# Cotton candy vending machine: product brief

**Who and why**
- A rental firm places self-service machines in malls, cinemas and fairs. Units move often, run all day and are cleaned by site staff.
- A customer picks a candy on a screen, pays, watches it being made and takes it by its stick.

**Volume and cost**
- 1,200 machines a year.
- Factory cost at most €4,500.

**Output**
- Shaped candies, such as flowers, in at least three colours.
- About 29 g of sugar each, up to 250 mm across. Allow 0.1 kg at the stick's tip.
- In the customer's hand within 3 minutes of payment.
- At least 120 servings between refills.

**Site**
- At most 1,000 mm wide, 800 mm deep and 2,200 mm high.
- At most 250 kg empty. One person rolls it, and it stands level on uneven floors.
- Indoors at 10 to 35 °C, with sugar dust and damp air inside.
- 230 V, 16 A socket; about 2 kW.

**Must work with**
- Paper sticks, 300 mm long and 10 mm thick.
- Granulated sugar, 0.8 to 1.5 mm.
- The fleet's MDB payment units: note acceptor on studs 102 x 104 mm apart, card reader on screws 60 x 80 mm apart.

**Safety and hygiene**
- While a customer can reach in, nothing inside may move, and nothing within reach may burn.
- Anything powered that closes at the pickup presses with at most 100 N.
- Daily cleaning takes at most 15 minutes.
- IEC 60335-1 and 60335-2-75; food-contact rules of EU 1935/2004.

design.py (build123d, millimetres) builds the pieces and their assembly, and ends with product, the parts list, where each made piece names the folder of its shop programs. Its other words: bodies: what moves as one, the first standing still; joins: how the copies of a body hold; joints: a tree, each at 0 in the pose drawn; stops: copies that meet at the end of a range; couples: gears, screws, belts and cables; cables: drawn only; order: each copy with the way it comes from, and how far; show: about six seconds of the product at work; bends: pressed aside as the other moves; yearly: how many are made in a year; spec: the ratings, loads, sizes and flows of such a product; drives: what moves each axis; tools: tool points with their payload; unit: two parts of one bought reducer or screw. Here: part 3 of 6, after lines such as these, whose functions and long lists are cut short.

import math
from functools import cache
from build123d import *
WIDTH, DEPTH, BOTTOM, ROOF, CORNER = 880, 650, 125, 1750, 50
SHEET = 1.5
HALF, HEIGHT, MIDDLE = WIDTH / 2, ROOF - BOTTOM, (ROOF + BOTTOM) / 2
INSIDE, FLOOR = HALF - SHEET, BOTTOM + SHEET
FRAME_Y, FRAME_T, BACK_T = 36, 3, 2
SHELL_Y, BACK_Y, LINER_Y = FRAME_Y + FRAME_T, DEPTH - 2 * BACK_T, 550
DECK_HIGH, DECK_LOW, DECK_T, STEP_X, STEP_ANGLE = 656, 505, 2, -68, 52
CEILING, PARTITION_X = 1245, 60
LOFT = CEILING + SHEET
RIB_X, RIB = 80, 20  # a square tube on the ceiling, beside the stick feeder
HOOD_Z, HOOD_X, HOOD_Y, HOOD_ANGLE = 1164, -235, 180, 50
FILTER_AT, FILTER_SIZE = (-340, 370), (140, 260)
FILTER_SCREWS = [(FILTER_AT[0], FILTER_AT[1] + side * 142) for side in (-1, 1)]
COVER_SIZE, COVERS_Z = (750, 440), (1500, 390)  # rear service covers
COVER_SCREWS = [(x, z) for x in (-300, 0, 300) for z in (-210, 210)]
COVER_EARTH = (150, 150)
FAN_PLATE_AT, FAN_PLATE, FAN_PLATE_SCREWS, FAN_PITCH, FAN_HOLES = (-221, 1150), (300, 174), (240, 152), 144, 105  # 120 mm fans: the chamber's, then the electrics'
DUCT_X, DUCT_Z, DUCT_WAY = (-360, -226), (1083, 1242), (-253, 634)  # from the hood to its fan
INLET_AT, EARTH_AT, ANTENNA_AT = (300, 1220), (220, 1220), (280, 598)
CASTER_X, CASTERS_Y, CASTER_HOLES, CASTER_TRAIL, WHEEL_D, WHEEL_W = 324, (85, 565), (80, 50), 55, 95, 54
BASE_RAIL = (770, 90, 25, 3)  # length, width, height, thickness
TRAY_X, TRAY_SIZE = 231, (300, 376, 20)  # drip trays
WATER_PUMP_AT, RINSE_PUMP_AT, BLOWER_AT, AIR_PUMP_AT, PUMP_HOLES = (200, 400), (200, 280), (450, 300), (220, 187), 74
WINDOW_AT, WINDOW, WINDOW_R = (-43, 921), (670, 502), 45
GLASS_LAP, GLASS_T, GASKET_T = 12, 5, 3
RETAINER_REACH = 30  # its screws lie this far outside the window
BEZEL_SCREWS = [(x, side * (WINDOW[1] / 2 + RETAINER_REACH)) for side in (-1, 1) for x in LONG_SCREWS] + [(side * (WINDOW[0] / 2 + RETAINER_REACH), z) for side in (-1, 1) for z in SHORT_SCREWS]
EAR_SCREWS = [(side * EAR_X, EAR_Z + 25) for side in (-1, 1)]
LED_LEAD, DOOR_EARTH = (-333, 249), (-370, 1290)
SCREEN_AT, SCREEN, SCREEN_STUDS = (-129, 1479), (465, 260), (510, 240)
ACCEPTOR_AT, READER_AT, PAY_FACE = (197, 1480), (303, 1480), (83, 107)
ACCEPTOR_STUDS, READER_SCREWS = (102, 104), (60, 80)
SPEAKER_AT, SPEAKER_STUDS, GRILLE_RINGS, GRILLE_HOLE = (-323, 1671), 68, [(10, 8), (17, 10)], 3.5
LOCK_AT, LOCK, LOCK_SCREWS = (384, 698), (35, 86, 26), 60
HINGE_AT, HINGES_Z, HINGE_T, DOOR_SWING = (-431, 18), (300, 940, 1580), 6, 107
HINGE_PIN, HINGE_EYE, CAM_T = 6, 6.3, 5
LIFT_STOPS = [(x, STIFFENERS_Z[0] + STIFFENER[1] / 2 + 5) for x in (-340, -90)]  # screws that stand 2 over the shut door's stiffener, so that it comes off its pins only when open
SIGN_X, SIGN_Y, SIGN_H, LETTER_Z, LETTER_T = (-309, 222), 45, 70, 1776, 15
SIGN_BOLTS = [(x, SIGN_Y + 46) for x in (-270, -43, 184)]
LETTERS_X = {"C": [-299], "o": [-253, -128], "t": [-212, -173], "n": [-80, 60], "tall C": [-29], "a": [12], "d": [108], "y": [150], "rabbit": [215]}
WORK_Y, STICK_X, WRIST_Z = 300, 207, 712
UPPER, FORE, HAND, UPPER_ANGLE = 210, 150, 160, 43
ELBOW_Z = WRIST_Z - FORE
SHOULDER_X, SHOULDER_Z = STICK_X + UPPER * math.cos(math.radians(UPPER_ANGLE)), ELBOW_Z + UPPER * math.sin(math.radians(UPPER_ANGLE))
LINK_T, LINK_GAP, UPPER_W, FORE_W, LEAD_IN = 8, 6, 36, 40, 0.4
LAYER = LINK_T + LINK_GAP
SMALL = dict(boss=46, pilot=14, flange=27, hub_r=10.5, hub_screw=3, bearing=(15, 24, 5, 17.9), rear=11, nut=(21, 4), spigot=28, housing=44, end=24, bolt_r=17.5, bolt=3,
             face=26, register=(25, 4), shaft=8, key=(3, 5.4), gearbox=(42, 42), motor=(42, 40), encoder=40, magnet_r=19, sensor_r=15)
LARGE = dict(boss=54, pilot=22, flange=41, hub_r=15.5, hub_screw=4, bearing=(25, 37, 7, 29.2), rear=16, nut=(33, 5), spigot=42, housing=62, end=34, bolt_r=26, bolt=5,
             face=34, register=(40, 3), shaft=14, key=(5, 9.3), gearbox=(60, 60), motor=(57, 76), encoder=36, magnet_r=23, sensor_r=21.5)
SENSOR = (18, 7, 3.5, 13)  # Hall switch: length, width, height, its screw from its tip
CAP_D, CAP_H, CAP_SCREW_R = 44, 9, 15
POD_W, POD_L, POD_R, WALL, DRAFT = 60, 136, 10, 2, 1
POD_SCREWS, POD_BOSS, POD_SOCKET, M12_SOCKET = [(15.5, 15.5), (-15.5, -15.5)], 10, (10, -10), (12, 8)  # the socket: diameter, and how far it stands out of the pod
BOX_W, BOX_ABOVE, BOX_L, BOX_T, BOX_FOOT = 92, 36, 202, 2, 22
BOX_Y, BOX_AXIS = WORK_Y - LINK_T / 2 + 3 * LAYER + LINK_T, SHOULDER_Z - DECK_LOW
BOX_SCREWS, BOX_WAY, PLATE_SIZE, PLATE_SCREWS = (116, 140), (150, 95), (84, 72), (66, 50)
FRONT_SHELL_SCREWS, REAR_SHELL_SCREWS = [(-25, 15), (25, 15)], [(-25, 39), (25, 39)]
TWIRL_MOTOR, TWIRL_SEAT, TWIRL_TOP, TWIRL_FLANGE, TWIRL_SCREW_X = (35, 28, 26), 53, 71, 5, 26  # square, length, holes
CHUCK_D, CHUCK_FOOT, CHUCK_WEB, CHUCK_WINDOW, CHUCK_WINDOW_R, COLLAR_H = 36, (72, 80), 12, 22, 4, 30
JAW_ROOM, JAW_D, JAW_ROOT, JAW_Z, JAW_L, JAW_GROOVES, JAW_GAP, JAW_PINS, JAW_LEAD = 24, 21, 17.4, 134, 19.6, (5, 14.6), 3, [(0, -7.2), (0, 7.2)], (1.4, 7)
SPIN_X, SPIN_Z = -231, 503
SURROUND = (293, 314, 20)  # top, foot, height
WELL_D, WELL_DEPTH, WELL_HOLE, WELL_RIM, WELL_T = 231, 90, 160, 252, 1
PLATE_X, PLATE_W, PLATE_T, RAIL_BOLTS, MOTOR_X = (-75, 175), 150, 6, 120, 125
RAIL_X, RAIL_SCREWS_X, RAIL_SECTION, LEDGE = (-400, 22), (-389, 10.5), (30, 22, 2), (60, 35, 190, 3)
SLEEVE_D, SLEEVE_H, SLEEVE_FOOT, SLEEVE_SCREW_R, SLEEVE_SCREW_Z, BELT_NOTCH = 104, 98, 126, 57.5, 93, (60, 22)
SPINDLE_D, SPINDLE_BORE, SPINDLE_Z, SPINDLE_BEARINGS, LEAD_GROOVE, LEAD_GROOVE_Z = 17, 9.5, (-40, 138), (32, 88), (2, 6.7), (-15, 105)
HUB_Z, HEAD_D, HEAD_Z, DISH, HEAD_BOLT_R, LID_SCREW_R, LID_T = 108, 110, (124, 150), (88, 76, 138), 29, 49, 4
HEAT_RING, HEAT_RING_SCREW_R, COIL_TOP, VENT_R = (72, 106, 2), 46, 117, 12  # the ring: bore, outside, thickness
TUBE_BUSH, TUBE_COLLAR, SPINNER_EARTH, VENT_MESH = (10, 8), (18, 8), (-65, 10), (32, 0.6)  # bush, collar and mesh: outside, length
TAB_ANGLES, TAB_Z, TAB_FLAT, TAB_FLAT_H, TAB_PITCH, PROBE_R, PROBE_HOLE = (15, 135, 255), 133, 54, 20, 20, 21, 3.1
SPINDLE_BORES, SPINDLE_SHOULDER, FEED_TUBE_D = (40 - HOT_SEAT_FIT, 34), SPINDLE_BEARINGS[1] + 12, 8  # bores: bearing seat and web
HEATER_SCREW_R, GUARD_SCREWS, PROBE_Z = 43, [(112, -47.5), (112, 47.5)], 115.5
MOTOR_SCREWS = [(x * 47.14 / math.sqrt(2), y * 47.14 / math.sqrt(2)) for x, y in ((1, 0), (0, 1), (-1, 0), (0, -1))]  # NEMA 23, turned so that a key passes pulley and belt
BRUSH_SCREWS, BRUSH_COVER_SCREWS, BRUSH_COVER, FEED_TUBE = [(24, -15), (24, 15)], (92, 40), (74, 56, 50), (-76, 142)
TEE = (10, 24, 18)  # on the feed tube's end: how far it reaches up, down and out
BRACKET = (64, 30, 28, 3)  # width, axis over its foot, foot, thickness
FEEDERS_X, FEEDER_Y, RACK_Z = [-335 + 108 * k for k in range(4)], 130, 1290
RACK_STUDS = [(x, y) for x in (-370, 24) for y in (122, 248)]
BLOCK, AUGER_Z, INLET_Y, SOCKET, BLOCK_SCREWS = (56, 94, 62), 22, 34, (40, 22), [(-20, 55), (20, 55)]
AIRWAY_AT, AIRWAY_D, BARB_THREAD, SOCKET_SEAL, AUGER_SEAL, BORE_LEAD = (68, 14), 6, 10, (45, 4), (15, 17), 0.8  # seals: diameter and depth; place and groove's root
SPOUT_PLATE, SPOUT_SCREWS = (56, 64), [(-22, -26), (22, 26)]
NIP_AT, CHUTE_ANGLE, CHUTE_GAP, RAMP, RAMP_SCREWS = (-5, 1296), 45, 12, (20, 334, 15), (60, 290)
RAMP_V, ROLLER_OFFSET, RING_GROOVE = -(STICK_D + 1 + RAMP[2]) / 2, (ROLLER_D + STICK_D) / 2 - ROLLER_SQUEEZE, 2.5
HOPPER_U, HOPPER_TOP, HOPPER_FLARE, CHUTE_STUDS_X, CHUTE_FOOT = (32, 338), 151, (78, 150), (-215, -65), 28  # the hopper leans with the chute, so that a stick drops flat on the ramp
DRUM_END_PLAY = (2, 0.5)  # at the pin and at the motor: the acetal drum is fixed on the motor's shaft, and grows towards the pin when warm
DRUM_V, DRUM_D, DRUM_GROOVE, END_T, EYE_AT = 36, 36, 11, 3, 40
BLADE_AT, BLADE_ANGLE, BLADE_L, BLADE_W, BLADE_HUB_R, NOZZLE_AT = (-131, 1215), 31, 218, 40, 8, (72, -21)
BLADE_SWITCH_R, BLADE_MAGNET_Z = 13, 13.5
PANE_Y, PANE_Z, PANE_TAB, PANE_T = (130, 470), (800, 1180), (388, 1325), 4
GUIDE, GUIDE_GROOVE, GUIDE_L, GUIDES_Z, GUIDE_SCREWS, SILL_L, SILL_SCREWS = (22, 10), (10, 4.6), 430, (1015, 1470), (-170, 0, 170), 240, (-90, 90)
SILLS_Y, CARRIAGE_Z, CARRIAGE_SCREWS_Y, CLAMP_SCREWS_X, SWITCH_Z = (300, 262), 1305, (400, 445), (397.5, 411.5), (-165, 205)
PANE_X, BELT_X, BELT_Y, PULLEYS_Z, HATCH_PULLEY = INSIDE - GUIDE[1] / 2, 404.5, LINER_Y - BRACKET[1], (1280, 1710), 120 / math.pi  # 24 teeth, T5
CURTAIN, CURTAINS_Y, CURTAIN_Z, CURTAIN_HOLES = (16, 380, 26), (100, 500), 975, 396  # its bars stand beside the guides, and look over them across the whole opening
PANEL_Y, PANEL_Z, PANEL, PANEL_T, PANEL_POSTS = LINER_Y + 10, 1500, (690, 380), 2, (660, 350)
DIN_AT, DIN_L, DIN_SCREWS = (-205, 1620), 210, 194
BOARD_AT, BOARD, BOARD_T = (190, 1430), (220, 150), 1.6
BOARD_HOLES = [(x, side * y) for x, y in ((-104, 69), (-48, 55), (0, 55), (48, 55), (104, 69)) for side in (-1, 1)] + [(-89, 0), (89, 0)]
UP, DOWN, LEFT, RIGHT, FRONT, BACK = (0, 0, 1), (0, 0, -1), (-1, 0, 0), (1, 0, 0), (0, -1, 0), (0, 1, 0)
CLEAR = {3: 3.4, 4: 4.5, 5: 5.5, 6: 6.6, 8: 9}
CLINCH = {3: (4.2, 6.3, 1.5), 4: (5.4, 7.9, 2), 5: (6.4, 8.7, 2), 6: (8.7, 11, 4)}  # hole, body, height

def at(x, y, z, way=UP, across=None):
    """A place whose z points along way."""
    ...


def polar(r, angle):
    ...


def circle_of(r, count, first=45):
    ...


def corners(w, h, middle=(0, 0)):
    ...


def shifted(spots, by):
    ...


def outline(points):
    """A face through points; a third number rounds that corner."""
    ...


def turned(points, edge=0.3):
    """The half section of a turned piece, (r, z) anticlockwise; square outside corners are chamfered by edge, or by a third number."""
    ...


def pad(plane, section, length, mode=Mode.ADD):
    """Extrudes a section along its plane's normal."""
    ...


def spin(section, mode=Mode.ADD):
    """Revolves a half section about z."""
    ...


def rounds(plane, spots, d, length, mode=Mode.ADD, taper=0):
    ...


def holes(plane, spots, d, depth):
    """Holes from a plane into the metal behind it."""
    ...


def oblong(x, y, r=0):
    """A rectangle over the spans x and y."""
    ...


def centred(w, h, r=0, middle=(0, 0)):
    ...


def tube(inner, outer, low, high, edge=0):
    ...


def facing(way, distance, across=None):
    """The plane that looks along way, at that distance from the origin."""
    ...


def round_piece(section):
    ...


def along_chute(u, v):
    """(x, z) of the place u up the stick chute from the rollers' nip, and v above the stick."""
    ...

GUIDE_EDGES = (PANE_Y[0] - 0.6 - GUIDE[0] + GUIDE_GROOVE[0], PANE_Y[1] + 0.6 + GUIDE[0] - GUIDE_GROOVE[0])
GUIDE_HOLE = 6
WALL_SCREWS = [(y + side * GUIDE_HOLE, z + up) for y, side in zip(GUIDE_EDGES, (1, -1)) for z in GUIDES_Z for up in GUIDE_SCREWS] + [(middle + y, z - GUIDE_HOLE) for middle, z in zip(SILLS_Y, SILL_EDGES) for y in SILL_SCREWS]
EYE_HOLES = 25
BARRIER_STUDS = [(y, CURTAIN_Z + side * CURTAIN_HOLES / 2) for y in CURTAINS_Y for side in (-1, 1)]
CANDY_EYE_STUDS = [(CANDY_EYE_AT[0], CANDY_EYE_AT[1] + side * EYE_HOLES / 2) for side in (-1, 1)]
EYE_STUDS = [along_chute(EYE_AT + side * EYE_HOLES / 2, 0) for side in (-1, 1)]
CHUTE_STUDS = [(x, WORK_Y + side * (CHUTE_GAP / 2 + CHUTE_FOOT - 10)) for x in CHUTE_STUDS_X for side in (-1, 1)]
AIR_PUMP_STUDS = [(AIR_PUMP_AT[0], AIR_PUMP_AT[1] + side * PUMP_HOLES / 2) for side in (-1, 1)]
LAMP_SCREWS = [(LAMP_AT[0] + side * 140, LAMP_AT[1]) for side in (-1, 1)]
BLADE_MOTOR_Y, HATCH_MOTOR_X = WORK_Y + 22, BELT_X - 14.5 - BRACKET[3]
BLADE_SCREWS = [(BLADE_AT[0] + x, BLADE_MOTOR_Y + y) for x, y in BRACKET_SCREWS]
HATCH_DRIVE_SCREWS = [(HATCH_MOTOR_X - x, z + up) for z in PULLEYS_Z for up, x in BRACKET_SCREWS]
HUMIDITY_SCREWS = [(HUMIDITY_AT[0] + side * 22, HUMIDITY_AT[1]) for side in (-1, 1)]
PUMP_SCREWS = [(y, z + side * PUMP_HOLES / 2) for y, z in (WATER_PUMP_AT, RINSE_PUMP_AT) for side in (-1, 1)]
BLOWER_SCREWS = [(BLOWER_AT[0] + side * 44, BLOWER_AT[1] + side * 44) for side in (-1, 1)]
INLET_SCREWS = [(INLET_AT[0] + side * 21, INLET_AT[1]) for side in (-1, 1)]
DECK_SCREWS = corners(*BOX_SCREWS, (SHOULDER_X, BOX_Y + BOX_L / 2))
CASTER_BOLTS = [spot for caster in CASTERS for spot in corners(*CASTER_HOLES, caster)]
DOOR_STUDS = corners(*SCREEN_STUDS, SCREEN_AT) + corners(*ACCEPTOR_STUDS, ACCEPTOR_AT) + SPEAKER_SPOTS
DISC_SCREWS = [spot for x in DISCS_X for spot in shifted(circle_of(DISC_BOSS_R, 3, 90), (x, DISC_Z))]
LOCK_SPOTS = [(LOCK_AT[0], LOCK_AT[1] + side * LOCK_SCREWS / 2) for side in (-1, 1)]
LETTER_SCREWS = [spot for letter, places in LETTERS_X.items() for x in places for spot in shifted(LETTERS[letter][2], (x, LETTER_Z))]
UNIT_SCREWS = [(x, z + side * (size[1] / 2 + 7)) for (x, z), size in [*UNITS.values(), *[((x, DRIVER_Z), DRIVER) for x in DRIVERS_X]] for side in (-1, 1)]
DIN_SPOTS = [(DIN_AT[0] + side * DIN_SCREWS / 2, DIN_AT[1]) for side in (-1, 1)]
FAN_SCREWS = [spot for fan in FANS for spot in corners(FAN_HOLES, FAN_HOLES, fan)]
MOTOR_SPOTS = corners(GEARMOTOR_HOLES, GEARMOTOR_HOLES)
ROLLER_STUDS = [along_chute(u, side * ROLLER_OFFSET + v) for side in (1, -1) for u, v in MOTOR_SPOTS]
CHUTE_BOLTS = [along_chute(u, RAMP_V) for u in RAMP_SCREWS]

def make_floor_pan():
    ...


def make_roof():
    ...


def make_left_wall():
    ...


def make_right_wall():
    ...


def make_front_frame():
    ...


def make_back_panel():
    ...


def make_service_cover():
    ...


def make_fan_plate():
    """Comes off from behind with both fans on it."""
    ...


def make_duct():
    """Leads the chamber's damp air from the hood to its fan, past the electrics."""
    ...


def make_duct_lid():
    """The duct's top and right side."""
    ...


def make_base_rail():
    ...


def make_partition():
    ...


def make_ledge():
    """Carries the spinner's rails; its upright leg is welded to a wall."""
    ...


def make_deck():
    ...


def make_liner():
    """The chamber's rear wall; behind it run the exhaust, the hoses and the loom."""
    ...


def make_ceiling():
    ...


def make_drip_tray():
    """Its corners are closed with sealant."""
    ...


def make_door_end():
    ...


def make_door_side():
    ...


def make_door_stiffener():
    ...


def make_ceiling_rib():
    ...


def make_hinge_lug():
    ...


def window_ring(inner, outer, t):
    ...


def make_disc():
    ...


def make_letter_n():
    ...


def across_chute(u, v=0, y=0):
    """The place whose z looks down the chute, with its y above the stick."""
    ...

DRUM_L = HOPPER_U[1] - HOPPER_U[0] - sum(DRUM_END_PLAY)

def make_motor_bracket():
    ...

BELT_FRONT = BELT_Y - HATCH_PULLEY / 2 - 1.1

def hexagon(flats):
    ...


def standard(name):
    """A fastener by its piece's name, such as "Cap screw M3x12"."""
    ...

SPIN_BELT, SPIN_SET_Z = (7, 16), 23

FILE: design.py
def make_coil():
    low, top = SLEEVE_H + 2, COIL_TOP
    with BuildPart() as coil:
        spin(tube(74, HEAD_D, low + 5, top, 1))
        rounds(Plane.XY.offset(low), circle_of(HEATER_SCREW_R, 4), 10, 5)
        rounds(Plane.YZ.offset(-50), [(-9, top - 6), (9, top - 6)], 9, -14)  # ceramic terminals
        holes(Plane.XY.offset(top), circle_of(HEATER_SCREW_R, 4), CLEAR[4], top - low)
        holes(Plane.XY.offset(top), circle_of(HEATER_SCREW_R, 4), 8, 5)
    return coil.part


def make_slip_ring():
    with BuildPart() as ring:
        spin(outline([(8.5, -36), (15, -36), (15, -29), (14, -29), (14, -26), (15, -26), (15, -10), (8.5, -10)]))
        holes(facing(LEFT, 15, UP), [(-14, 0)], 3, 15)
    return ring.part


def make_brush_holder():
    with BuildPart() as holder:
        pad(Plane.XY.offset(-PLATE_T), oblong((18, 30), (-20, 20), 2), -4)
        pad(Plane.XY.offset(-PLATE_T), oblong((18, 30), (-8, 8)), -32)
        for z in (-35, -25):
            pad(Plane.XY.offset(z), oblong((15, 18), (-2.5, 2.5)), 5)
        holes(Plane.XY.offset(-PLATE_T), BRUSH_SCREWS, CLEAR[3], 4)
    return holder.part


# Other bought units
def make_caster_plate():
    with BuildPart() as plate:
        pad(Plane.XY.offset(BOTTOM), centred(100, 84, 8), -8)
        spin(outline([(0, 100), (10, 100), (10, 112), (36, 112), (38, BOTTOM - 8), (0, BOTTOM - 8)]))
        holes(Plane.XY.offset(BOTTOM), corners(*CASTER_HOLES), 8, 8)
    return plate.part


def make_caster_fork():
    axle, room, top = (-CASTER_TRAIL, WHEEL_D / 2), WHEEL_W / 2 + 1.5, 111.9
    with BuildPart() as fork:
        pad(Plane.YZ.offset(-49), outline([(axle[0] - 30, 19, 26), (axle[0] + 30, 19, 26), (0, 45), (0, top - 3), (axle[0] - 20, top - 3, 8), (axle[0] - 30, 60, 30)]), 98)
        pad(Plane.XZ.offset(-1), outline([(-49, 15), (49, 15), (49, 45), (42, top - 3, 4), (-42, top - 3, 4), (-49, 45)]), 100, Mode.INTERSECT)
        spin(outline([(0, 40), (52, 40), (58, 48), (58, top, 6), (10.1, top), (10.1, 99.8), (0, 99.8)]))
        rounds(Plane.YZ.offset(-51.5), [axle], 40, 103)
        rounds(Plane.YZ.offset(-room), [axle], WHEEL_D + 4, 2 * room, Mode.SUBTRACT)
        pad(Plane.YZ.offset(-room), oblong((-100, axle[0]), (0, WHEEL_D + 2)), 2 * room, Mode.SUBTRACT)
        rounds(Plane.YZ.offset(-room), [axle], 12, 2 * room)
    return fork.part


def make_caster_wheel():
    r, half = WHEEL_D / 2, WHEEL_W / 2
    return round_piece(outline([(6.05, -half - 1.3), (14, -half - 1.3), (16, -half), (r, -half, 5), (r, half, 5), (16, half), (14, half + 1.3), (6.05, half + 1.3)]))


def make_caster_foot():
    """Wound down by its thumbwheel, it levels the cabinet."""
    return round_piece(outline([(0, 0), (35, 0), (35, 6), (24, 14), (10, 14), (10, 24), (28, 24), (28, 34), (10, 34), (10, 40), (0, 40)]))


def make_screen():
    with BuildPart() as screen:
        pad(Plane.XY.offset(-SHEET), centred(526, 300, 4), -2)
        pad(Plane.XY.offset(-SHEET), centred(490, 285, 4), -32)
        holes(Plane.XY.offset(-SHEET), corners(*SCREEN_STUDS), CLEAR[5], 2)
        holes(facing(DOWN, SHEET + 32), corners(100, 100), 4, 8)  # VESA 100
    return screen.part


def make_computer():
    with BuildPart() as computer:
        pad(Plane.XY, centred(150, 116, 4), 2)
        pad(Plane.XY, centred(150, 86, 4), 24)
        holes(Plane.XY.offset(2), corners(100, 100), CLEAR[4], 2)  # VESA 100
    return computer.part


def make_note_acceptor():
    w, h = PAY_FACE
    with BuildPart() as acceptor:
        pad(Plane.YZ.offset(-w / 2), outline([(-h / 2, -SHEET), (h / 2, -SHEET), (h / 2, 18), (22, 36), (-12, 36), (-12, 14), (-15, 14), (-48, 42), (-h / 2, 42)]), w)
        for x in (-w / 2, w / 2 - 5):  # cheeks of the note slot
            pad(Plane.YZ.offset(x), outline([(-h / 2, 0), (0, 0), (0, 36), (-12, 36), (-48, 43), (-h / 2, 43)]), 5)
        pad(Plane.XY.offset(36), centred(63, 13, 0, (0, 8)), -2, Mode.SUBTRACT)
        pad(Plane.XY.offset(36), centred(63, 2.5, 0, (0, 20)), -1.5, Mode.SUBTRACT)  # groove over the lamp
        pad(Plane.XY.offset(-SHEET), centred(114, 124, 4), -2)
        pad(Plane.XY.offset(-SHEET), oblong((-43, 43), (-70, 160), 4), -115)  # stacker and cash box
        holes(Plane.XY.offset(-SHEET), corners(*ACCEPTOR_STUDS), CLEAR[5], 2)
    return acceptor.part


def make_note_guide():
    with BuildPart() as guide_plate:
        pad(Plane.XY, outline([(-31, -42), (31, -42), (14, -20), (-14, -20)]), 0.6)
    return guide_plate.part


def reader_face(inset):
    w, h = PAY_FACE[0] / 2 - inset, PAY_FACE[1] / 2 - inset
    with BuildSketch() as face:
        add(oblong((-w, w), (7 - h, h), 3))
        with Locations((0, -72)):
            Circle(39 + inset, mode=Mode.SUBTRACT)
    return face.sketch


def make_card_reader():
    with BuildPart() as reader:
        pad(Plane.XY, centred(*PAY_FACE, 3), 24)
        pad(Plane.XY.offset(27), reader_face(0), 10)
        pad(Plane.XY.offset(24), oblong((-PAY_FACE[0] / 2, PAY_FACE[0] / 2), (-25, PAY_FACE[1] / 2), 3), 3)  # the card goes in below
        holes(facing(DOWN, 0), corners(*READER_SCREWS), 4, 9)
    return reader.part


def make_reader_front():
    with BuildPart() as front:
        pad(Plane.XY, reader_face(2.5), 1)
        pad(Plane.XY, centred(50, 62, 0, (0, 9)), 1, Mode.SUBTRACT)
        holes(Plane.XY.offset(1), [(0, 47)], 5, 1)
        holes(Plane.XY.offset(1), [(x, 43.5) for x in (-15, -5, 5, 15)], 3, 1)  # status lamps
    return front.part


def make_lock_body():
    w, h, t = LOCK
    with BuildPart() as lock:
        pad(Plane.YZ.offset(-w / 2), outline([(-h / 2, 0), (h / 2, 0), (h / 2, t - 8), (13, t), (-15, t), (-h / 2, t - 8)]), w)
        holes(Plane.XY.offset(t), [(0, 0)], 22.2, t - 6)
        holes(Plane.XY.offset(t), [(0, 0)], 12.2, t)
        holes(facing(DOWN, 0), [(0, -LOCK_SCREWS / 2), (0, LOCK_SCREWS / 2)], 5, 11)
    return lock.part


CAM_Y = SHELL_Y + 0.05


def make_lock_barrel():
    with BuildPart() as barrel:
        spin(turned([(0, -CAM_Y), (6, -CAM_Y), (6, 6.1), (11, 6.1), (11, LOCK[2] + 2, 1.5), (0, LOCK[2] + 2)]))
        pad(Plane.XY.offset(-CAM_Y), centred(8, 8), 0.2 - CAM_T)
        pad(Plane.XY.offset(LOCK[2] + 2), centred(2, 10), -12, Mode.SUBTRACT)
        holes(facing(DOWN, CAM_Y + CAM_T - 0.2), [(0, 0)], 5, 11)
    return barrel.part


def make_speaker():
    with BuildPart() as speaker:
        pad(Plane.XY, centred(SPEAKER_STUDS + 14, 52, 12), 2)
        spin(outline([(0, 2), (25, 2), (16, 12), (16, 24), (0, 24)]))
        spin(outline([(0, 0), (22, 0), (8, 8), (0, 8)]), Mode.SUBTRACT)
        holes(Plane.XY.offset(2), [(-SPEAKER_STUDS / 2, 0), (SPEAKER_STUDS / 2, 0)], CLEAR[4], 2)
    return speaker.part


def make_earth_lug():
    with BuildPart() as lug:
        pad(Plane.XY, centred(10, 10, 4.5), 0.8)
        pad(Plane.XY, oblong((-3, 3), (4, 12)), 0.8)
        pad(Plane.XY, oblong((-3, 3), (7, 12)), 5)
        holes(Plane.XY.offset(0.8), [(0, 0)], 4.3, 0.8)
    return lug.part


def make_hall_switch():
    length, width, height, screw = SENSOR
    with BuildPart() as switch:
        pad(Plane.XY, oblong((0, length), (-width / 2, width / 2), 1), height)
        holes(Plane.XY.offset(height), [(screw, 0)], 3.2, height)
    return switch.part


def with_ears(size, spacing, screw, ear=(16, 2), hole=None):
    """A box on two ears that lie along y."""
    with BuildPart() as unit:
        pad(Plane.XY, centred(size[0], size[1], 1.5), size[2])
        pad(Plane.XY, centred(ear[0], spacing + 3 * screw, 2), ear[1])
        holes(Plane.XY.offset(ear[1]), [(0, -spacing / 2), (0, spacing / 2)], hole or CLEAR[screw], ear[1])
    return unit.part


def make_curtain_bar():
    """Its window is the strip along its +x side."""
    width, length, depth = CURTAIN
    with BuildPart() as bar:
        add(with_ears(CURTAIN, CURTAIN_HOLES, 3, (10, 3)))
        pad(Plane.YZ.offset(width / 2), centred(length - 8, 8, 2, (0, depth - 8)), -0.5, Mode.SUBTRACT)
    return bar.part


def make_unit(size):
    """A supply, driver or relay: its case, cooling slots and a row of terminals."""
    w, h, t = size
    with BuildPart() as unit:
        add(with_ears(size, h + 14, 4))
        with BuildSketch(Plane.XY.offset(t)):
            with Locations((0, 6)):
                with GridLocations(0, 8, 1, int((h - 30) / 8)):
                    Rectangle(w - 12, 3)
        extrude(amount=-2, mode=Mode.SUBTRACT)
        pad(Plane.XY.offset(t), centred(w - 8, 9, 0, (0, 7 - h / 2)), 4)
    return unit.part


def make_din_rail():
    with BuildPart() as rail:  # EN 60715, 35 x 7.5
        pad(Plane.YZ.offset(-DIN_L / 2), outline([(-13.5, 0), (13.5, 0), (13.5, 6.5), (17.5, 6.5), (17.5, 7.5), (12.5, 7.5), (12.5, 1), (-12.5, 1), (-12.5, 7.5), (-17.5, 7.5), (-17.5, 6.5), (-13.5, 6.5)]), DIN_L)
        holes(Plane.XY.offset(1), [(-DIN_SCREWS / 2, 0), (DIN_SCREWS / 2, 0)], CLEAR[4], 1)
    return rail.part


def make_rail_unit(width, height, depth):
    half = height / 2
    side = [(17.5, 7.5), (17.5, 6.5), (16.9, 6.5), (18.5, 3), (half, 3), (half, depth - 18), (22, depth - 18), (22, depth)]
    with BuildPart() as unit:
        pad(Plane.YZ.offset(-width / 2), outline(side + [(-y, z) for y, z in side[::-1]]), width)
        pad(Plane.XY.offset(depth), centred(width - 10, 10), 5)
    return unit.part


def make_fan():
    with BuildPart() as fan:
        pad(Plane.XY, centred(120, 120, 6), 25)
        holes(Plane.XY.offset(25), [(0, 0)], 115, 25)
        rounds(Plane.XY.offset(2), [(0, 0)], 44, 21)
        for angle in (45, 135):
            pad(Plane.XY.offset(2), Rot(0, 0, angle) * centred(120, 5), 3)
        for k in range(7):
            with Locations(Rot(0, 0, 360 * k / 7) * Pos(38, 0, 14) * Rot(30, 0, 0)):
                Box(36, 26, 1.5)
        holes(Plane.XY.offset(25), corners(FAN_HOLES, FAN_HOLES), CLEAR[4], 25)
    return fan.part


BLOWER_SPIGOT = (-22, 16.5)


def make_blower():
    spots = [(BLOWER_AT[0] - y, z - BLOWER_AT[1]) for y, z in BLOWER_SCREWS]
    with BuildPart() as blower:
        rounds(Plane.XY, [(0, 0)], 97, 33)
        pad(Plane.XY, oblong((-48.5, 5), (-55, 0)), 33)
        pad(Plane.XY, Rot(0, 0, -45) * centred(138, 14, 6), 3)
        holes(Plane.XY.offset(33), [(0, 0)], 62, 28)
        rounds(Plane.XZ.offset(55), [BLOWER_SPIGOT], 25, 15)
        holes(Plane.XZ.offset(70), [BLOWER_SPIGOT], 22, 55)
        holes(Plane.XY.offset(3), spots, CLEAR[4], 3)
    return blower.part


def make_pump(head, d, length, barb):
    axis = head / 2 + 3
    with BuildPart() as pump:
        add(with_ears((40, 30, 10), PUMP_HOLES, 4, (24, 3)))
        rounds(Plane.YZ.offset(-15), [(0, axis)], d, length + 15)
        pad(Plane.YZ.offset(-15), centred(head, head, 5, (0, axis)), -26)
        rounds(Plane.YZ.offset(-41), [(-11, axis), (11, axis)], barb, -12)
    return pump.part


def make_hose_barb():
    with BuildPart() as barb:
        spin(outline([(3, -BARB_THREAD), (5, -BARB_THREAD), (5, 0), (4, 0), (4, 12), (4.5, 12), (3.6, 17), (3, 17)]))
        pad(Plane.XY, hexagon(14), 5)
        holes(Plane.XY.offset(5), [(0, 0)], 6, 5)
    return barb.part


def make_tube_collar():
    d, width = TUBE_COLLAR
    with BuildPart() as collar:
        spin(tube(FEED_TUBE_D, d, 0, width, 0.3))
        holes(facing(FRONT, d / 2, UP), [(width / 2, 0)], 3, d / 2)
    return collar.part


def make_rinse_tee():
    """Sugar and air pass straight up; the branch lets rinse water in through its check valve."""
    up, down, out = TEE
    with BuildPart() as tee:
        spin(turned([(3, -down), (4, -down), (4, -16), (7, -16), (7, up), (FEED_TUBE_D / 2, up), (FEED_TUBE_D / 2, 0, 0), (3, 0, 0)]))
        rounds(facing(BACK, 4, UP), [(-8, 0)], 9, out - 4)
        holes(facing(BACK, out, UP), [(-8, 0)], 2.5, out)
    return tee.part


def make_nozzle():
    with BuildPart() as nozzle:
        spin(turned([(2, -9.5), (6, -9.5), (6, 9.5), (1, 9.5), (0.3, 7), (0, 7), (0, -1), (2, -1)]))
        rounds(facing(BACK, 0), [(0, -2)], 3, 12)
    return nozzle.part


def make_tank():
    with BuildPart() as tank:
        pad(Plane.XY, centred(190, 230, 25), 280)
        pad(Plane.XY.offset(2), centred(186, 226, 23), 276, Mode.SUBTRACT)
        rounds(Plane.XY.offset(280), [(0, -60)], 60, 18)
        holes(Plane.XY.offset(298), [(0, -60)], 16, 22)
    return tank.part

def make_bucket():
    return round_piece(outline([(0, 0), (100, 0), (118, 215), (124, 215), (124, 220), (116.5, 220), (98.2, 2), (0, 2)]))


def make_filter():
    w, h = FILTER_SIZE
    with BuildPart() as mesh:
        pad(Plane.XY, centred(w + 24, h + 44, 6), 3)
        with BuildSketch():
            with GridLocations(0, 12, 1, 21):
                Rectangle(w - 8, 5)
        extrude(amount=3, mode=Mode.SUBTRACT)
        holes(Plane.XY.offset(3), shifted(FILTER_SCREWS, (-FILTER_AT[0], -FILTER_AT[1])), CLEAR[4], 3)
    return mesh.part


def make_inlet():
    with BuildPart() as inlet:  # IEC 60320 C20
        pad(Plane.XY, centred(52, 32, 6), 3)
        pad(Plane.XY, centred(32.4, 24.4, 2), -24)
        pad(Plane.XY.offset(3), centred(29, 21, 2), -19, Mode.SUBTRACT)
        for spot in ((-6.5, -4), (6.5, -4), (0, 4)):
            pad(Plane.XY.offset(-16), centred(5, 2, 0, spot), 14)
        holes(Plane.XY.offset(3), shifted(INLET_SCREWS, (-INLET_AT[0], -INLET_AT[1])), CLEAR[3], 3)
    return inlet.part


def make_stop_button():
    return round_piece(outline([(0, -45), (10, -45), (10, -14), (11, -14), (11, 0), (14.5, 0), (14.5, 14), (20, 14), (20, 26, 6), (0, 28)]))


def make_door_switch():
    return round_piece(outline([(0, -30), (5, -30), (5, -12), (6, -12), (6, 0), (9, 0), (9, 20), (3, 20), (3, FRAME_Y - SHEET, 1), (0, FRAME_Y - SHEET)]))


def make_antenna():
    return round_piece(outline([(0, -12), (6, -12), (6, 0), (24, 0), (22, 15, 6), (0, 15)]))


# Places
def flipped(place, x=0, y=0, z=0):
    return place * Pos(x, y, z) * Rot(180, 0, 0)


def over(place, spots, z=0):
    return [place * Pos(x, y, z) for x, y in spots]


def under(place, spots, z=0):
    return [flipped(place, x, y, z) for x, y in spots]


def across_y(spots, y, way):
    return [at(x, y, z, way) for x, z in spots]


def across_x(spots, x, way):
    return [at(x, y, z, way) for y, z in spots]


def across_z(spots, z, way=UP):
    return [at(x, y, z, way) for x, y in spots]


def slanted(angle):
    x, z = polar(1, angle)
    return x, 0, z


def on_door(spot, proud=0):
    return at(spot[0], -proud, spot[1], FRONT)


def behind_door(spot, depth=0, across=None):
    return at(spot[0], SHEET + depth, spot[1], BACK, across)


HAND_AT = Pos(STICK_X, WORK_Y, WRIST_Z)
HAND_PLATE_AT = at(STICK_X, WORK_Y - LINK_T / 2, WRIST_Z, BACK, UP)
FORE_AT = at(STICK_X, WORK_Y - LINK_T / 2 + LAYER, ELBOW_Z, BACK, UP)
UPPER_AT = at(SHOULDER_X, WORK_Y - LINK_T / 2 + 2 * LAYER, SHOULDER_Z, BACK, slanted(180 + UPPER_ANGLE))
PLATE_AT = at(SHOULDER_X, BOX_Y - LINK_T, SHOULDER_Z, BACK)
FRONT_SHELL_AT, REAR_SHELL_AT = at(STICK_X, WORK_Y - LINK_T / 2, WRIST_Z, FRONT), at(STICK_X, WORK_Y + LINK_T / 2, WRIST_Z, BACK, LEFT)
SHOULDER_AT, POD_JOINTS = PLATE_AT * Rot(0, 0, 180), [UPPER_AT * Pos(UPPER, 0, 0) * Rot(0, 0, 180), FORE_AT * Pos(FORE, 0, 0) * Rot(0, 0, 180)]
SHOULDER_OUT, POD_OUTS = UPPER_AT * Pos(0, 0, LAYER), [FORE_AT * Pos(0, 0, LAYER), HAND_PLATE_AT * Pos(0, 0, LAYER)]
PODS_AT = [joint * Pos(0, 0, SMALL["end"]) for joint in POD_JOINTS]
HOME_SWITCHES = [flipped(SHOULDER_AT, LARGE["sensor_r"]), *[flipped(joint, SMALL["sensor_r"]) for joint in POD_JOINTS]]
HOME_MAGNETS = [place * Pos(*polar(size["magnet_r"], angle), LINK_T - 2) for place, size, angle in ((UPPER_AT, LARGE, UPPER_ANGLE), (FORE_AT, SMALL, 90 - UPPER_ANGLE), (HAND_PLATE_AT, SMALL, 180))]
BOX_AT = Pos(SHOULDER_X, BOX_Y, DECK_LOW)
SPIN_AT = Pos(SPIN_X, WORK_Y, SPIN_Z)
SPIN_MOTOR_AT, BRUSH_COVER_AT = SPIN_AT * Pos(MOTOR_X, 0, -PLATE_T), flipped(SPIN_AT, z=-PLATE_T)
WELL_AT = Pos(SPIN_X, WORK_Y, DECK_HIGH + SURROUND[2] + WELL_T - WELL_DEPTH)
TUBE_GROMMET_AT, TEE_AT = BRUSH_COVER_AT * Pos(0, 0, BRUSH_COVER[2] - SHEET), SPIN_AT * Pos(0, 0, FEED_TUBE[0])
TUBE_COLLAR_AT = flipped(TUBE_GROMMET_AT, z=-SHEET)
TABS_AT = [SPIN_AT * Location(facing((*polar(1, angle), 0), TAB_FLAT, UP)) * Pos(TAB_Z, 0, 0) * Rot(0, 0, TAB_PITCH) for angle in TAB_ANGLES]
AUGER_MOTORS = [at(x, FEEDER_Y, RACK_Z + AUGER_Z, FRONT) for x in FEEDERS_X]
AUGERS_AT = [at(x, FEEDER_Y, RACK_Z + AUGER_Z, BACK, UP) for x in FEEDERS_X]
CANISTERS_AT = [Pos(x, FEEDER_Y + INLET_Y, RACK_Z + BLOCK[2] - SOCKET[1]) for x in FEEDERS_X]
SPOUT_PLATES_AT = [place * Pos(0, 0, SOCKET[1]) for place in CANISTERS_AT]
BARBS_AT = [at(x + side * BLOCK[0] / 2, FEEDER_Y + AIRWAY_AT[0], RACK_Z + AIRWAY_AT[1], (side, 0, 0)) for x in FEEDERS_X for side in (-1, 1)]
CHUTE_FRONT_Y, CHUTE_REAR_Y = WORK_Y - CHUTE_GAP / 2 - SHEET, WORK_Y + CHUTE_GAP / 2 + SHEET


def in_chute(u, v, y, way, angle=180 - CHUTE_ANGLE):
    x, z = along_chute(u, v)
    return at(x, y, z, way, slanted(angle))


UP_CHUTE, OVER_CHUTE = slanted(180 - CHUTE_ANGLE), slanted(90 - CHUTE_ANGLE)
DRUM_AT, DRUM_MOTOR = in_chute(HOPPER_U[0] + DRUM_END_PLAY[0], DRUM_V, WORK_Y, OVER_CHUTE), flipped(across_chute(HOPPER_U[1] + END_T, DRUM_V, WORK_Y))
ROLLER_MOTORS = [in_chute(0, side * ROLLER_OFFSET, CHUTE_REAR_Y, BACK) for side in (1, -1)]
ROLLERS_AT, EYE_PLACE = [motor * Pos(0, 0, WORK_Y - CHUTE_REAR_Y) for motor in ROLLER_MOTORS], in_chute(EYE_AT, 0, CHUTE_FRONT_Y, FRONT, 90 - CHUTE_ANGLE)
BLADE_PLACE = at(BLADE_AT[0], WORK_Y + SHEET / 2, BLADE_AT[1], FRONT, slanted(-BLADE_ANGLE))
BLADE_HUB_AT, NOZZLE_HOLDER_AT = flipped(BLADE_PLACE), BLADE_PLACE * Pos(*NOZZLE_AT, SHEET)
BLADE_MOTOR = at(BLADE_AT[0], BLADE_MOTOR_Y, BLADE_AT[1], BACK, LEFT)
BLADE_SWITCH = flipped(BLADE_MOTOR, BLADE_SWITCH_R, z=-BRACKET[3])
HATCH_IDLER, HATCH_MOTOR = [at(HATCH_MOTOR_X, BELT_Y, z, LEFT, UP) for z in PULLEYS_Z]
IDLER_PULLEY_AT, HATCH_PULLEY_AT = [at(BELT_X - 13.5, BELT_Y, z, RIGHT, FRONT) for z in PULLEYS_Z]
GEARMOTORS = [*AUGER_MOTORS, DRUM_MOTOR, ROLLER_MOTORS[0], BLADE_MOTOR, ROLLER_MOTORS[1]]
GEARMOTOR_OUTPUTS = [*GEARMOTORS[:6], BLADE_MOTOR * Rot(0, 0, 180 + BLADE_ANGLE), ROLLER_MOTORS[1]]
GUIDE_FACE = INSIDE - GUIDE[1]
GUIDES_AT = [place for z in GUIDES_Z for place in (at(INSIDE, GUIDE_EDGES[0], z, LEFT, UP), at(GUIDE_FACE, GUIDE_EDGES[1], z, RIGHT, UP))]
HATCH_SWITCHES = [at(GUIDE_FACE, GUIDE_EDGES[1] - GUIDE_HOLE, GUIDES_Z[1] + z, LEFT, way) for z, way in zip(SWITCH_Z, (UP, DOWN))]
RETAINERS_AT = [behind_door((WINDOW_AT[0] + i * (WINDOW[0] / 2 + RETAINER_REACH), WINDOW_AT[1] + j * (WINDOW[1] / 2 + RETAINER_REACH)), 0, across) for i, j, across in ((0, 1, LEFT), (0, -1, RIGHT), (-1, 0, DOWN), (1, 0, UP))]
PANEL_FACE = PANEL_Y + PANEL_T
BOARD_PLACE = at(BOARD_AT[0], PANEL_Y + 10, BOARD_AT[1], BACK, LEFT)
RAIL_UNITS_X, RAIL_UNIT_SIZES = {"Breaker": -70, "Contactor": -25, "Terminal block": 45}, {"Breaker": (36, 85, 74), "Contactor": (36, 85, 68), "Terminal block": (80, 56, 46)}
TANK_AT = Pos(TRAY_X, sum(CASTERS_Y) / 2, FLOOR + 1)
TANK_NECK = tuple((TANK_AT * Pos(0, -60, 298)).position)
COVER_SPOTS = [spot for z in COVERS_Z for spot in shifted(COVER_SCREWS, (0, z))]
RAIL_ENDS = [(x, WORK_Y + side * RAIL_BOLTS / 2) for x in RAIL_SCREWS_X for side in (-1, 1)]
RAIL_Z = SPIN_Z - PLATE_T
COVER_EARTHS = [(COVER_EARTH[0], z - COVER_EARTH[1]) for z in COVERS_Z]
SPINNER_LUG = SPIN_AT * at(*SPINNER_EARTH, -PLATE_T, DOWN, LEFT)


def on_panel(x, z):
    return at(x, PANEL_FACE, z, BACK, LEFT)


def set_screw(place, way, seat, length, z):
    """A radial set screw whose tip bears at the radius seat."""
    return [place * Pos(0, 0, z) * Location(facing(way, seat + length))]


def joint_fasteners(name, carrier, driven, joint, link_at, size, bolts, switch):
    return {
        f"{name} drive": (bolts, carrier, under(joint, circle_of(size["bolt_r"], 4))),
        f"{name} switch": ("Button screw M3x8", carrier, over(switch, [(SENSOR[3], 0)], SENSOR[2])),
        f"{name} dowel": ("Grooved pin 3x8", driven, under(link_at, [(size["hub_r"], 0)], LAYER - 2)),
        f"{name} hub": (f"Cap screw M{size['hub_screw']}x12", driven, under(link_at, circle_of(size["hub_r"], 4))),
    }


# Every fastener, by what it holds: piece, body, places, and the copy that it is pressed into.
# Screws and nuts in the arm, spinner, feeders and hatch drive are locked with thread compound, a high-temperature grade in the head; those in the polycarbonate pane have a nylon patch instead.
FASTENERS = {
    "casters": ("Bolt M8x12", "frame", across_z(CASTER_BOLTS, FLOOR + BASE_RAIL[3])),
    "roof nuts": ("Clinch nut M5", "frame", across_z(SIGN_BOLTS, ROOF - SHEET, DOWN), "Roof-1"),
    "back nuts": ("Clinch nut M4", "frame", across_y(COVER_SPOTS + corners(*FAN_PLATE_SCREWS, FAN_PLATE_AT), BACK_Y, FRONT), "Back panel-1"),
    "inlet nuts": ("Clinch nut M3", "frame", across_y(INLET_SCREWS, BACK_Y, FRONT), "Back panel-1"),
    "earth stud": ("Stud M4x10", "frame", across_y([EARTH_AT], BACK_Y + BACK_T, FRONT), "Back panel-1"),
    "barrier studs": ("Stud M3x8", "frame", across_x(BARRIER_STUDS, HALF, LEFT), "Right wall-1"),
    "candy eye studs": ("Stud M3x8", "frame", across_y(CANDY_EYE_STUDS, LINER_Y, BACK), "Liner-1"),
    "candy eye": ("Nut M3", "frame", across_y(CANDY_EYE_STUDS, LINER_Y + SHEET + 3, BACK)),
    "lift stop nuts": ("Clinch nut M6", "frame", across_y(LIFT_STOPS, SHELL_Y, BACK), "Front frame-1"),
    "lift stops": ("Cap screw M6x30", "frame", across_y(LIFT_STOPS, SHELL_Y + CLINCH[6][2], BACK)),
    "pump nuts": ("Clinch nut M4", "frame", across_x(PUMP_SCREWS, PARTITION_X, LEFT), "Partition-1"),
    "blower nuts": ("Clinch nut M4", "frame", across_x(BLOWER_SCREWS, PARTITION_X + SHEET, RIGHT), "Partition-1"),
    "left ledge nuts": ("Clinch nut M6", "frame", across_z(RAIL_ENDS[:2], RAIL_Z + LEDGE[3]), "Ledge-1"),
    "right ledge nuts": ("Clinch nut M6", "frame", across_z(RAIL_ENDS[2:], RAIL_Z + LEDGE[3]), "Ledge-2"),
    "deck nuts": ("Clinch nut M6", "frame", across_z(DECK_SCREWS, DECK_LOW - DECK_T, DOWN), "Deck-1"),
    "liner nuts": ("Clinch nut M4", "frame", across_y(HATCH_DRIVE_SCREWS, LINER_Y + SHEET, BACK), "Liner-1"),
    "liner posts": ("Standoff M4x10", "frame", across_y(corners(*PANEL_POSTS, (0, PANEL_Z)), LINER_Y, BACK), "Liner-1"),
    "ceiling nuts": ("Clinch nut M4", "frame", across_z(BLADE_SCREWS + LAMP_SCREWS, LOFT), "Ceiling-1"),
    "ceiling studs": ("Stud M4x10", "frame", across_z(RACK_STUDS + CHUTE_STUDS + AIR_PUMP_STUDS, CEILING), "Ceiling-1"),
    "hood nuts": ("Clinch nut M4", "frame", across_z(FILTER_SCREWS, HOOD_Z + SHEET), "Hood-1"),
    "earth washer": ("Spring washer M4", "frame", across_y([EARTH_AT], BACK_Y - 0.8, FRONT)),
    "earth": ("Nut M4", "frame", across_y([EARTH_AT], BACK_Y - 1.3, FRONT)),
    **{f"cover stud {k}": ("Stud M4x10", "frame", across_y([spot], DEPTH, FRONT), f"Service cover-{k}") for k, spot in enumerate(COVER_EARTHS, 1)},
    **{f"cover washer {k}": ("Spring washer M4", "frame", across_y([spot], DEPTH - BACK_T - 0.8, FRONT)) for k, spot in enumerate(COVER_EARTHS, 1)},
    **{f"cover earth {k}": ("Nut M4", "frame", across_y([spot], DEPTH - BACK_T - 1.3, FRONT)) for k, spot in enumerate(COVER_EARTHS, 1)},
    "covers": ("Button screw M4x8", "frame", across_y(COVER_SPOTS, DEPTH, BACK)),
    "inlet": ("Button screw M3x8", "frame", across_y(INLET_SCREWS, BACK_Y + BACK_T + 3, BACK)),
    "fans": ("Button screw M4x35", "frame", across_y(FAN_SCREWS, DEPTH, BACK)),
    "fan nuts": ("Nut M4", "frame", across_y(FAN_SCREWS, DEPTH - BACK_T - 25, FRONT)),
    "fan plate": ("Button screw M4x8", "frame", across_y(corners(*FAN_PLATE_SCREWS, FAN_PLATE_AT), DEPTH, BACK)),
    "filter": ("Button screw M4x8", "frame", across_z(FILTER_SCREWS, HOOD_Z - 3, DOWN)),
    "lamp": ("Button screw M4x8", "frame", across_z(LAMP_SCREWS, CEILING - 2, DOWN)),
    "humidity": ("Button screw M3x6", "frame", across_y(HUMIDITY_SCREWS, LINER_Y, FRONT)),
    "water pump": ("Cap screw M4x8", "frame", across_x(PUMP_SCREWS, PARTITION_X + SHEET + 3, RIGHT)),
    "blower": ("Cap screw M4x8", "frame", across_x(BLOWER_SCREWS, PARTITION_X - 3, LEFT)),
    "air pump": ("Nut M4", "frame", across_z(AIR_PUMP_STUDS, LOFT + 3)),
    "sign": ("Button screw M5x8", "frame", across_z(SIGN_BOLTS, ROOF + SHEET)),
    "letters": ("Button screw M3x10", "frame", across_y(LETTER_SCREWS, SIGN_Y + SHEET, BACK)),
    "hinge pins": ("Dowel 6x16", "frame", [Pos(*HINGE_AT, z - HINGE_T) for z in HINGES_Z]),
    "hinge washers": ("Nylon washer M6", "frame", [Pos(*HINGE_AT, z) for z in HINGES_Z]),
    "door studs": ("Stud M4x10", "door", across_y([*DOOR_STUDS, DOOR_EARTH], 0, BACK), "Door face-1"),
    "door earth washer": ("Spring washer M4", "door", across_y([DOOR_EARTH], SHEET + 0.8, BACK)),
    "door earth": ("Nut M4", "door", across_y([DOOR_EARTH], SHEET + 1.3, BACK)),
    "door units": ("Nut M4", "door", across_y(DOOR_STUDS, SHEET + 2, BACK)),
    "window": ("Button screw M4x12", "door", across_y(shifted(BEZEL_SCREWS, WINDOW_AT), SHEET + 1, BACK)),
    "ears": ("Button screw M4x10", "door", across_y(shifted(EAR_SCREWS, WINDOW_AT), SHEET, BACK)),
    "discs": ("Tapping screw 3.5x13", "door", across_y(DISC_SCREWS, SHEET, BACK)),
    "reader": ("Button screw M4x8", "door", across_y(corners(*READER_SCREWS, READER_AT), SHEET, BACK)),
    "computer": ("Cap screw M4x8", "door", across_y(corners(100, 100, SCREEN_AT), SHEET + 34, BACK)),
    "lock": ("Button screw M5x8", "door", across_y(LOCK_SPOTS, SHEET, BACK)),
    "cam washer": ("Washer M5", "lock", across_y([LOCK_AT], CAM_Y + CAM_T, BACK)),
    "cam": ("Button screw M5x8", "lock", across_y([LOCK_AT], CAM_Y + CAM_T + 1, BACK)),
    "box nuts": ("Clinch nut M5", "frame", over(PLATE_AT, corners(*PLATE_SCREWS), LINK_T + BOX_T), "Box side-1"),
    "box": ("Cap screw M6x10", "frame", across_z(DECK_SCREWS, DECK_LOW + BOX_T)),
    "shoulder plate": ("Button screw M5x16", "frame", under(PLATE_AT, corners(*PLATE_SCREWS))),
    **joint_fasteners("shoulder", "frame", "upper arm", SHOULDER_AT, UPPER_AT, LARGE, "Cap screw M5x40", HOME_SWITCHES[0]),
    **joint_fasteners("elbow", "upper arm", "forearm", POD_JOINTS[0], FORE_AT, SMALL, "Cap screw M3x30", HOME_SWITCHES[1]),
    **joint_fasteners("wrist", "forearm", "hand", POD_JOINTS[1], HAND_PLATE_AT, SMALL, "Cap screw M3x30", HOME_SWITCHES[2]),
    "shoulder cap": ("Button screw M3x16", "upper arm", under(UPPER_AT, circle_of(CAP_SCREW_R, 2, 90), -CAP_H)),
    "elbow cap": ("Button screw M3x16", "forearm", under(FORE_AT, circle_of(CAP_SCREW_R, 2, 90), -CAP_H)),
    "elbow pod": ("Button screw M3x16", "upper arm", over(PODS_AT[0], POD_SCREWS, POD_L)),
    "wrist pod": ("Button screw M3x16", "forearm", over(PODS_AT[1], POD_SCREWS, POD_L)),
    "twirl motor": ("Cap screw M3x20", "hand", over(HAND_AT, corners(TWIRL_MOTOR[2], TWIRL_MOTOR[2]), TWIRL_TOP - 4)),
    "twirl housing": ("Cap screw M3x12", "hand", over(HAND_AT, [(-TWIRL_SCREW_X, 0), (TWIRL_SCREW_X, 0)], TWIRL_TOP)),
    "front shell": ("Cap screw M3x8", "hand", over(FRONT_SHELL_AT, FRONT_SHELL_SCREWS, 3)),
    "rear shell": ("Cap screw M3x8", "hand", over(REAR_SHELL_AT, REAR_SHELL_SCREWS, 3)),
    "jaw pins": ("Grooved pin 2x22", "chuck", over(HAND_AT, JAW_PINS, HAND - COLLAR_H), "Chuck-1"),
    "chuck": ("Set screw M3x12", "chuck", set_screw(HAND_AT, BACK, 2, 12, sum(CHUCK_FOOT) / 2)),
    "rail ends": ("Cap screw M6x10", "frame", across_z(RAIL_ENDS, RAIL_Z - RAIL_SECTION[2], DOWN)),
    "rail bolts": ("Bolt M6x16", "frame", under(SPIN_AT, corners(RAIL_BOLTS, RAIL_BOLTS), -PLATE_T - RAIL_SECTION[2])),
    "rail nuts": ("Nut M6", "frame", over(SPIN_AT, corners(RAIL_BOLTS, RAIL_BOLTS))),
    "sleeve foot": ("Button screw M4x10", "frame", over(SPIN_AT, circle_of(SLEEVE_SCREW_R, 4), 4)),
    "sleeve top": ("Button screw M4x8", "frame", [SPIN_AT * Pos(0, 0, SLEEVE_SCREW_Z) * Location(facing(way, SLEEVE_D / 2)) for way in (LEFT, RIGHT, FRONT, BACK)]),
    "spinner motor": ("Cap screw M4x12", "frame", over(SPIN_MOTOR_AT, MOTOR_SCREWS, PLATE_T)),
    "guard": ("Button screw M4x6", "frame", over(SPIN_AT, GUARD_SCREWS, SHEET)),
    "brush cover": ("Button screw M4x6", "frame", over(BRUSH_COVER_AT, corners(*BRUSH_COVER_SCREWS), SHEET)),
    "brush holder": ("Cap screw M3x8", "frame", under(SPIN_AT, BRUSH_SCREWS, -PLATE_T - 4)),
    "spinner earth washer": ("Spring washer M4", "frame", [SPINNER_LUG * Pos(0, 0, 0.8)]),
    "spinner earth": ("Button screw M4x6", "frame", [SPINNER_LUG * Pos(0, 0, 1.3)]),
    "coil": ("Cap screw M4x20", "frame", over(SPIN_AT, circle_of(HEATER_SCREW_R, 4), COIL_TOP - 5)),
    "heat ring": ("Button screw M4x8", "spinner", under(SPIN_AT, circle_of(HEAT_RING_SCREW_R, 6), HEAD_Z[0] - HEAT_RING[2])),
    "spindle pulley": ("Set screw M4x8", "spinner", set_screw(SPIN_AT, LEFT, SPINDLE_D / 2 - 0.015, 8, SPIN_SET_Z)),
    "motor pulley": ("Set screw M4x8", "spinner rotor", set_screw(SPIN_AT * Pos(MOTOR_X, 0, 0), LEFT, 3.5, 8, SPIN_SET_Z)),
    "head hub": ("Set screw M4x8", "spinner", set_screw(SPIN_AT, LEFT, SPINDLE_D / 2 - 0.01, 8, HUB_Z + 4)),
    "slip ring": ("Set screw M3x6", "spinner", set_screw(SPIN_AT, LEFT, SPINDLE_D / 2 - 0.015, 6, -14)),
    "tube collar": ("Set screw M3x6", "frame", set_screw(TUBE_COLLAR_AT, FRONT, FEED_TUBE_D / 2, 6, TUBE_COLLAR[1] / 2)),
    "head": ("Bolt M5x20", "spinner", over(SPIN_AT, circle_of(HEAD_BOLT_R, 4), DISH[2])),
    "lid": ("Button screw M4x10", "spinner", over(SPIN_AT, circle_of(LID_SCREW_R, 8, 22.5), HEAD_Z[1] + LID_T)),
    "tabs": ("Button screw M4x6", "spinner", [place * Pos(0, 0, 1) for place in TABS_AT]),
    "vent mesh": ("Button screw M4x6", "spinner", [flipped(SPIN_AT, z=HEAD_Z[1] - VENT_MESH[1])]),
    "rack": ("Nut M4", "frame", across_z(RACK_STUDS, LOFT + SHEET)),
    "blocks": ("Cap screw M4x10", "frame", across_z([spot for x in FEEDERS_X for spot in shifted(BLOCK_SCREWS, (x, FEEDER_Y))], RACK_Z - SHEET, DOWN)),
    "spout plates": ("Button screw M3x8", "frame", [spot for place in SPOUT_PLATES_AT for spot in over(place, SPOUT_SCREWS, SHEET)]),
    "auger motors": ("Cap screw M3x10", "frame", [place for motor in AUGER_MOTORS for place in over(motor, MOTOR_SPOTS, 3)]),
    **{f"auger {k}": ("Set screw M3x6", f"auger {k}", set_screw(place, RIGHT, 2.5, 6, 9)) for k, place in enumerate(AUGERS_AT, 1)},
    "chute heel": ("Nut M4", "frame", across_z(CHUTE_STUDS[:2], LOFT + SHEET)),
    "chute toe": ("Nut M4", "frame", across_z(CHUTE_STUDS[2:], LOFT + SHEET)),
    "chute bolts": ("Cap screw M4x20", "frame", across_y(CHUTE_BOLTS, CHUTE_FRONT_Y, FRONT)),
    "chute nuts": ("Nut M4", "frame", across_y(CHUTE_BOLTS, CHUTE_REAR_Y, BACK)),
    "roller studs": ("Stud M3x10", "frame", across_y(ROLLER_STUDS, CHUTE_REAR_Y - SHEET, BACK), "Chute rear-1"),
    "roller motor": ("Nut M3", "frame", across_y(ROLLER_STUDS, CHUTE_REAR_Y + 3, BACK)),
    "eye studs": ("Stud M3x10", "frame", across_y(EYE_STUDS, CHUTE_FRONT_Y + SHEET, FRONT), "Chute front-1"),
    "eye": ("Nut M3", "frame", across_y(EYE_STUDS, CHUTE_FRONT_Y - 3, FRONT)),
    "drum motor": ("Cap screw M3x6", "frame", over(DRUM_MOTOR, MOTOR_SPOTS, 3)),
    "drum": ("Set screw M3x12", "drum", set_screw(DRUM_AT * Pos(DRUM_L - 8, 0, 0), DOWN, 2.5, 12, 0)),
    "drum pin": ("Grooved pin 6x20", "frame", [DRUM_AT * at(-DRUM_END_PLAY[0] - END_T, 0, 0, RIGHT)], "Hopper end-1"),
    "blade bracket": ("Button screw M4x8", "frame", across_z(BLADE_SCREWS, CEILING - BRACKET[3], DOWN)),
    "blade motor": ("Cap screw M3x6", "frame", over(BLADE_MOTOR, MOTOR_SPOTS, 3)),
    "blade hub": ("Set screw M3x8", "blade", set_screw(BLADE_HUB_AT, BACK, 2.5, 8, 9)),
    "blade switch": ("Button screw M3x6", "frame", [BLADE_SWITCH * Pos(SENSOR[3], 0, SENSOR[2])]),
    "blade": ("Button screw M3x8", "blade", over(BLADE_PLACE, circle_of(BLADE_HUB_R, 2, 0), SHEET)),
    "nozzle": ("Button screw M4x8", "blade", [NOZZLE_HOLDER_AT * at(-11, 0, 9, LEFT)]),
    "guides": ("Button screw M4x10", "frame", across_x(WALL_SCREWS, HALF, RIGHT)),
    "idler bracket": ("Button screw M4x8", "frame", across_y(HATCH_DRIVE_SCREWS[:2], LINER_Y - BRACKET[3], FRONT)),
    "hatch bracket": ("Button screw M4x8", "frame", across_y(HATCH_DRIVE_SCREWS[2:], LINER_Y - BRACKET[3], FRONT)),
    "hatch motor": ("Cap screw M3x6", "frame", over(HATCH_MOTOR, MOTOR_SPOTS, 3)),
    "idler pin": ("Button screw M5x8", "frame", [HATCH_IDLER]),
    "hatch pulley": ("Set screw M3x8", "hatch pulley", set_screw(HATCH_PULLEY_AT, RIGHT, 2.5, 8, 3.5)),
    "pane inserts": ("Insert M4x4", "hatch", across_x([(y, CARRIAGE_Z) for y in CARRIAGE_SCREWS_Y], PANE_X - PANE_T / 2, LEFT), "Hatch pane-1"),
    "carriage": ("Cap screw M4x18", "hatch", across_x([(y, CARRIAGE_Z) for y in CARRIAGE_SCREWS_Y], PANE_X - PANE_T / 2 - 14, LEFT)),
    "belt clamp": ("Cap screw M3x12", "hatch", across_y([(x, CARRIAGE_Z) for x in CLAMP_SCREWS_X], BELT_FRONT - 6, FRONT)),
    "hatch switches": ("Button screw M3x10", "frame", [place * Pos(SENSOR[3], 0, SENSOR[2]) for place in HATCH_SWITCHES]),
    "barrier": ("Nut M3", "frame", across_x(BARRIER_STUDS, INSIDE - 3, LEFT)),
    "board posts": ("Standoff M3x10", "frame", across_y(shifted(BOARD_HOLES, BOARD_AT), PANEL_Y, BACK), "Electrical tray-1"),
    "board": ("Cap screw M3x6", "frame", over(BOARD_PLACE, BOARD_HOLES, BOARD_T)),
    "tray nuts": ("Clinch nut M4", "frame", across_y(UNIT_SCREWS + DIN_SPOTS, PANEL_Y, FRONT), "Electrical tray-1"),
    "units": ("Button screw M4x8", "frame", across_y(UNIT_SCREWS, PANEL_FACE + 2, BACK)),
    "DIN rail": ("Button screw M4x8", "frame", across_y(DIN_SPOTS, PANEL_FACE + 1, BACK)),
    "tray": ("Button screw M4x8", "frame", across_y(corners(*PANEL_POSTS, (0, PANEL_Z)), PANEL_FACE, BACK)),
}


def all_of(piece):
    """Every copy of one fastener."""
    return [place * standard(piece) for name, _, places, *_ in FASTENERS.values() if name == piece for place in places]


if __name__ == "__main__":
    ledge, base_rail, cover, tray, door_end, door_side, stiffener = make_ledge(), make_base_rail(), make_service_cover(), make_drip_tray(), make_door_end(), make_door_side(), make_door_stiffener()
    disc, letter_n, gasket, curtain = make_disc(), make_letter_n(), window_ring(0, GLASS_LAP, GASKET_T), make_curtain_bar()
    lug, eye, motor_bracket = make_hinge_lug(), with_ears((12, 16, 14), EYE_HOLES, 3, (10, 3)), make_motor_bracket()

    def copies(piece, places):
        return [place * piece for place in places]

    def letters(name):
        return [at(x, SIGN_Y, LETTER_Z, FRONT) for x in LETTERS_X[name]]

    def seats(places, depths):
        return [place * Pos(0, 0, z) for place in places for z in depths]

    assembly = Compound(children=[
        Pos(0, 0, BOTTOM) * make_floor_pan(),  # Floor pan-1
        Pos(0, 0, ROOF) * make_roof(),  # Roof-1
        Pos(-HALF, 0, 0) * make_left_wall(),  # Left wall-1
        Pos(HALF, 0, 0) * make_right_wall(),  # Right wall-1
        Pos(0, FRAME_Y, 0) * make_front_frame(),  # Front frame-1
        Pos(0, BACK_Y, 0) * make_back_panel(),  # Back panel-1
        *copies(cover, [at(0, BACK_Y + BACK_T, z, BACK) for z in COVERS_Z]),  # Service cover
        at(FAN_PLATE_AT[0], BACK_Y + BACK_T, FAN_PLATE_AT[1], BACK) * make_fan_plate(),  # Fan plate-1
        Location() * make_duct(),  # Duct-1

        Pos(0, 0, DUCT_Z[1]) * make_duct_lid(),  # Duct lid-1
        *copies(base_rail, [Pos(0, y, FLOOR) for y in CASTERS_Y]),  # Base rail
        Pos(PARTITION_X, 0, 0) * make_partition(),  # Partition-1
        Pos(-INSIDE, WORK_Y, RAIL_Z) * ledge,  # Ledge-1
        Pos(PARTITION_X, WORK_Y, RAIL_Z) * Rot(0, 0, 180) * ledge,  # Ledge-2
        Pos(0, 0, DECK_LOW) * make_deck(),  # Deck-1
        Pos(0, LINER_Y, 0) * make_liner(),  # Liner-1
        Pos(0, 0, CEILING) * make_ceiling(),  # Ceiling-1
        Pos(RIB_X, (SHELL_Y + LINER_Y) / 2, LOFT + RIB / 2) * Rot(0, 0, 90) * make_ceiling_rib(),  # Ceiling rib-1
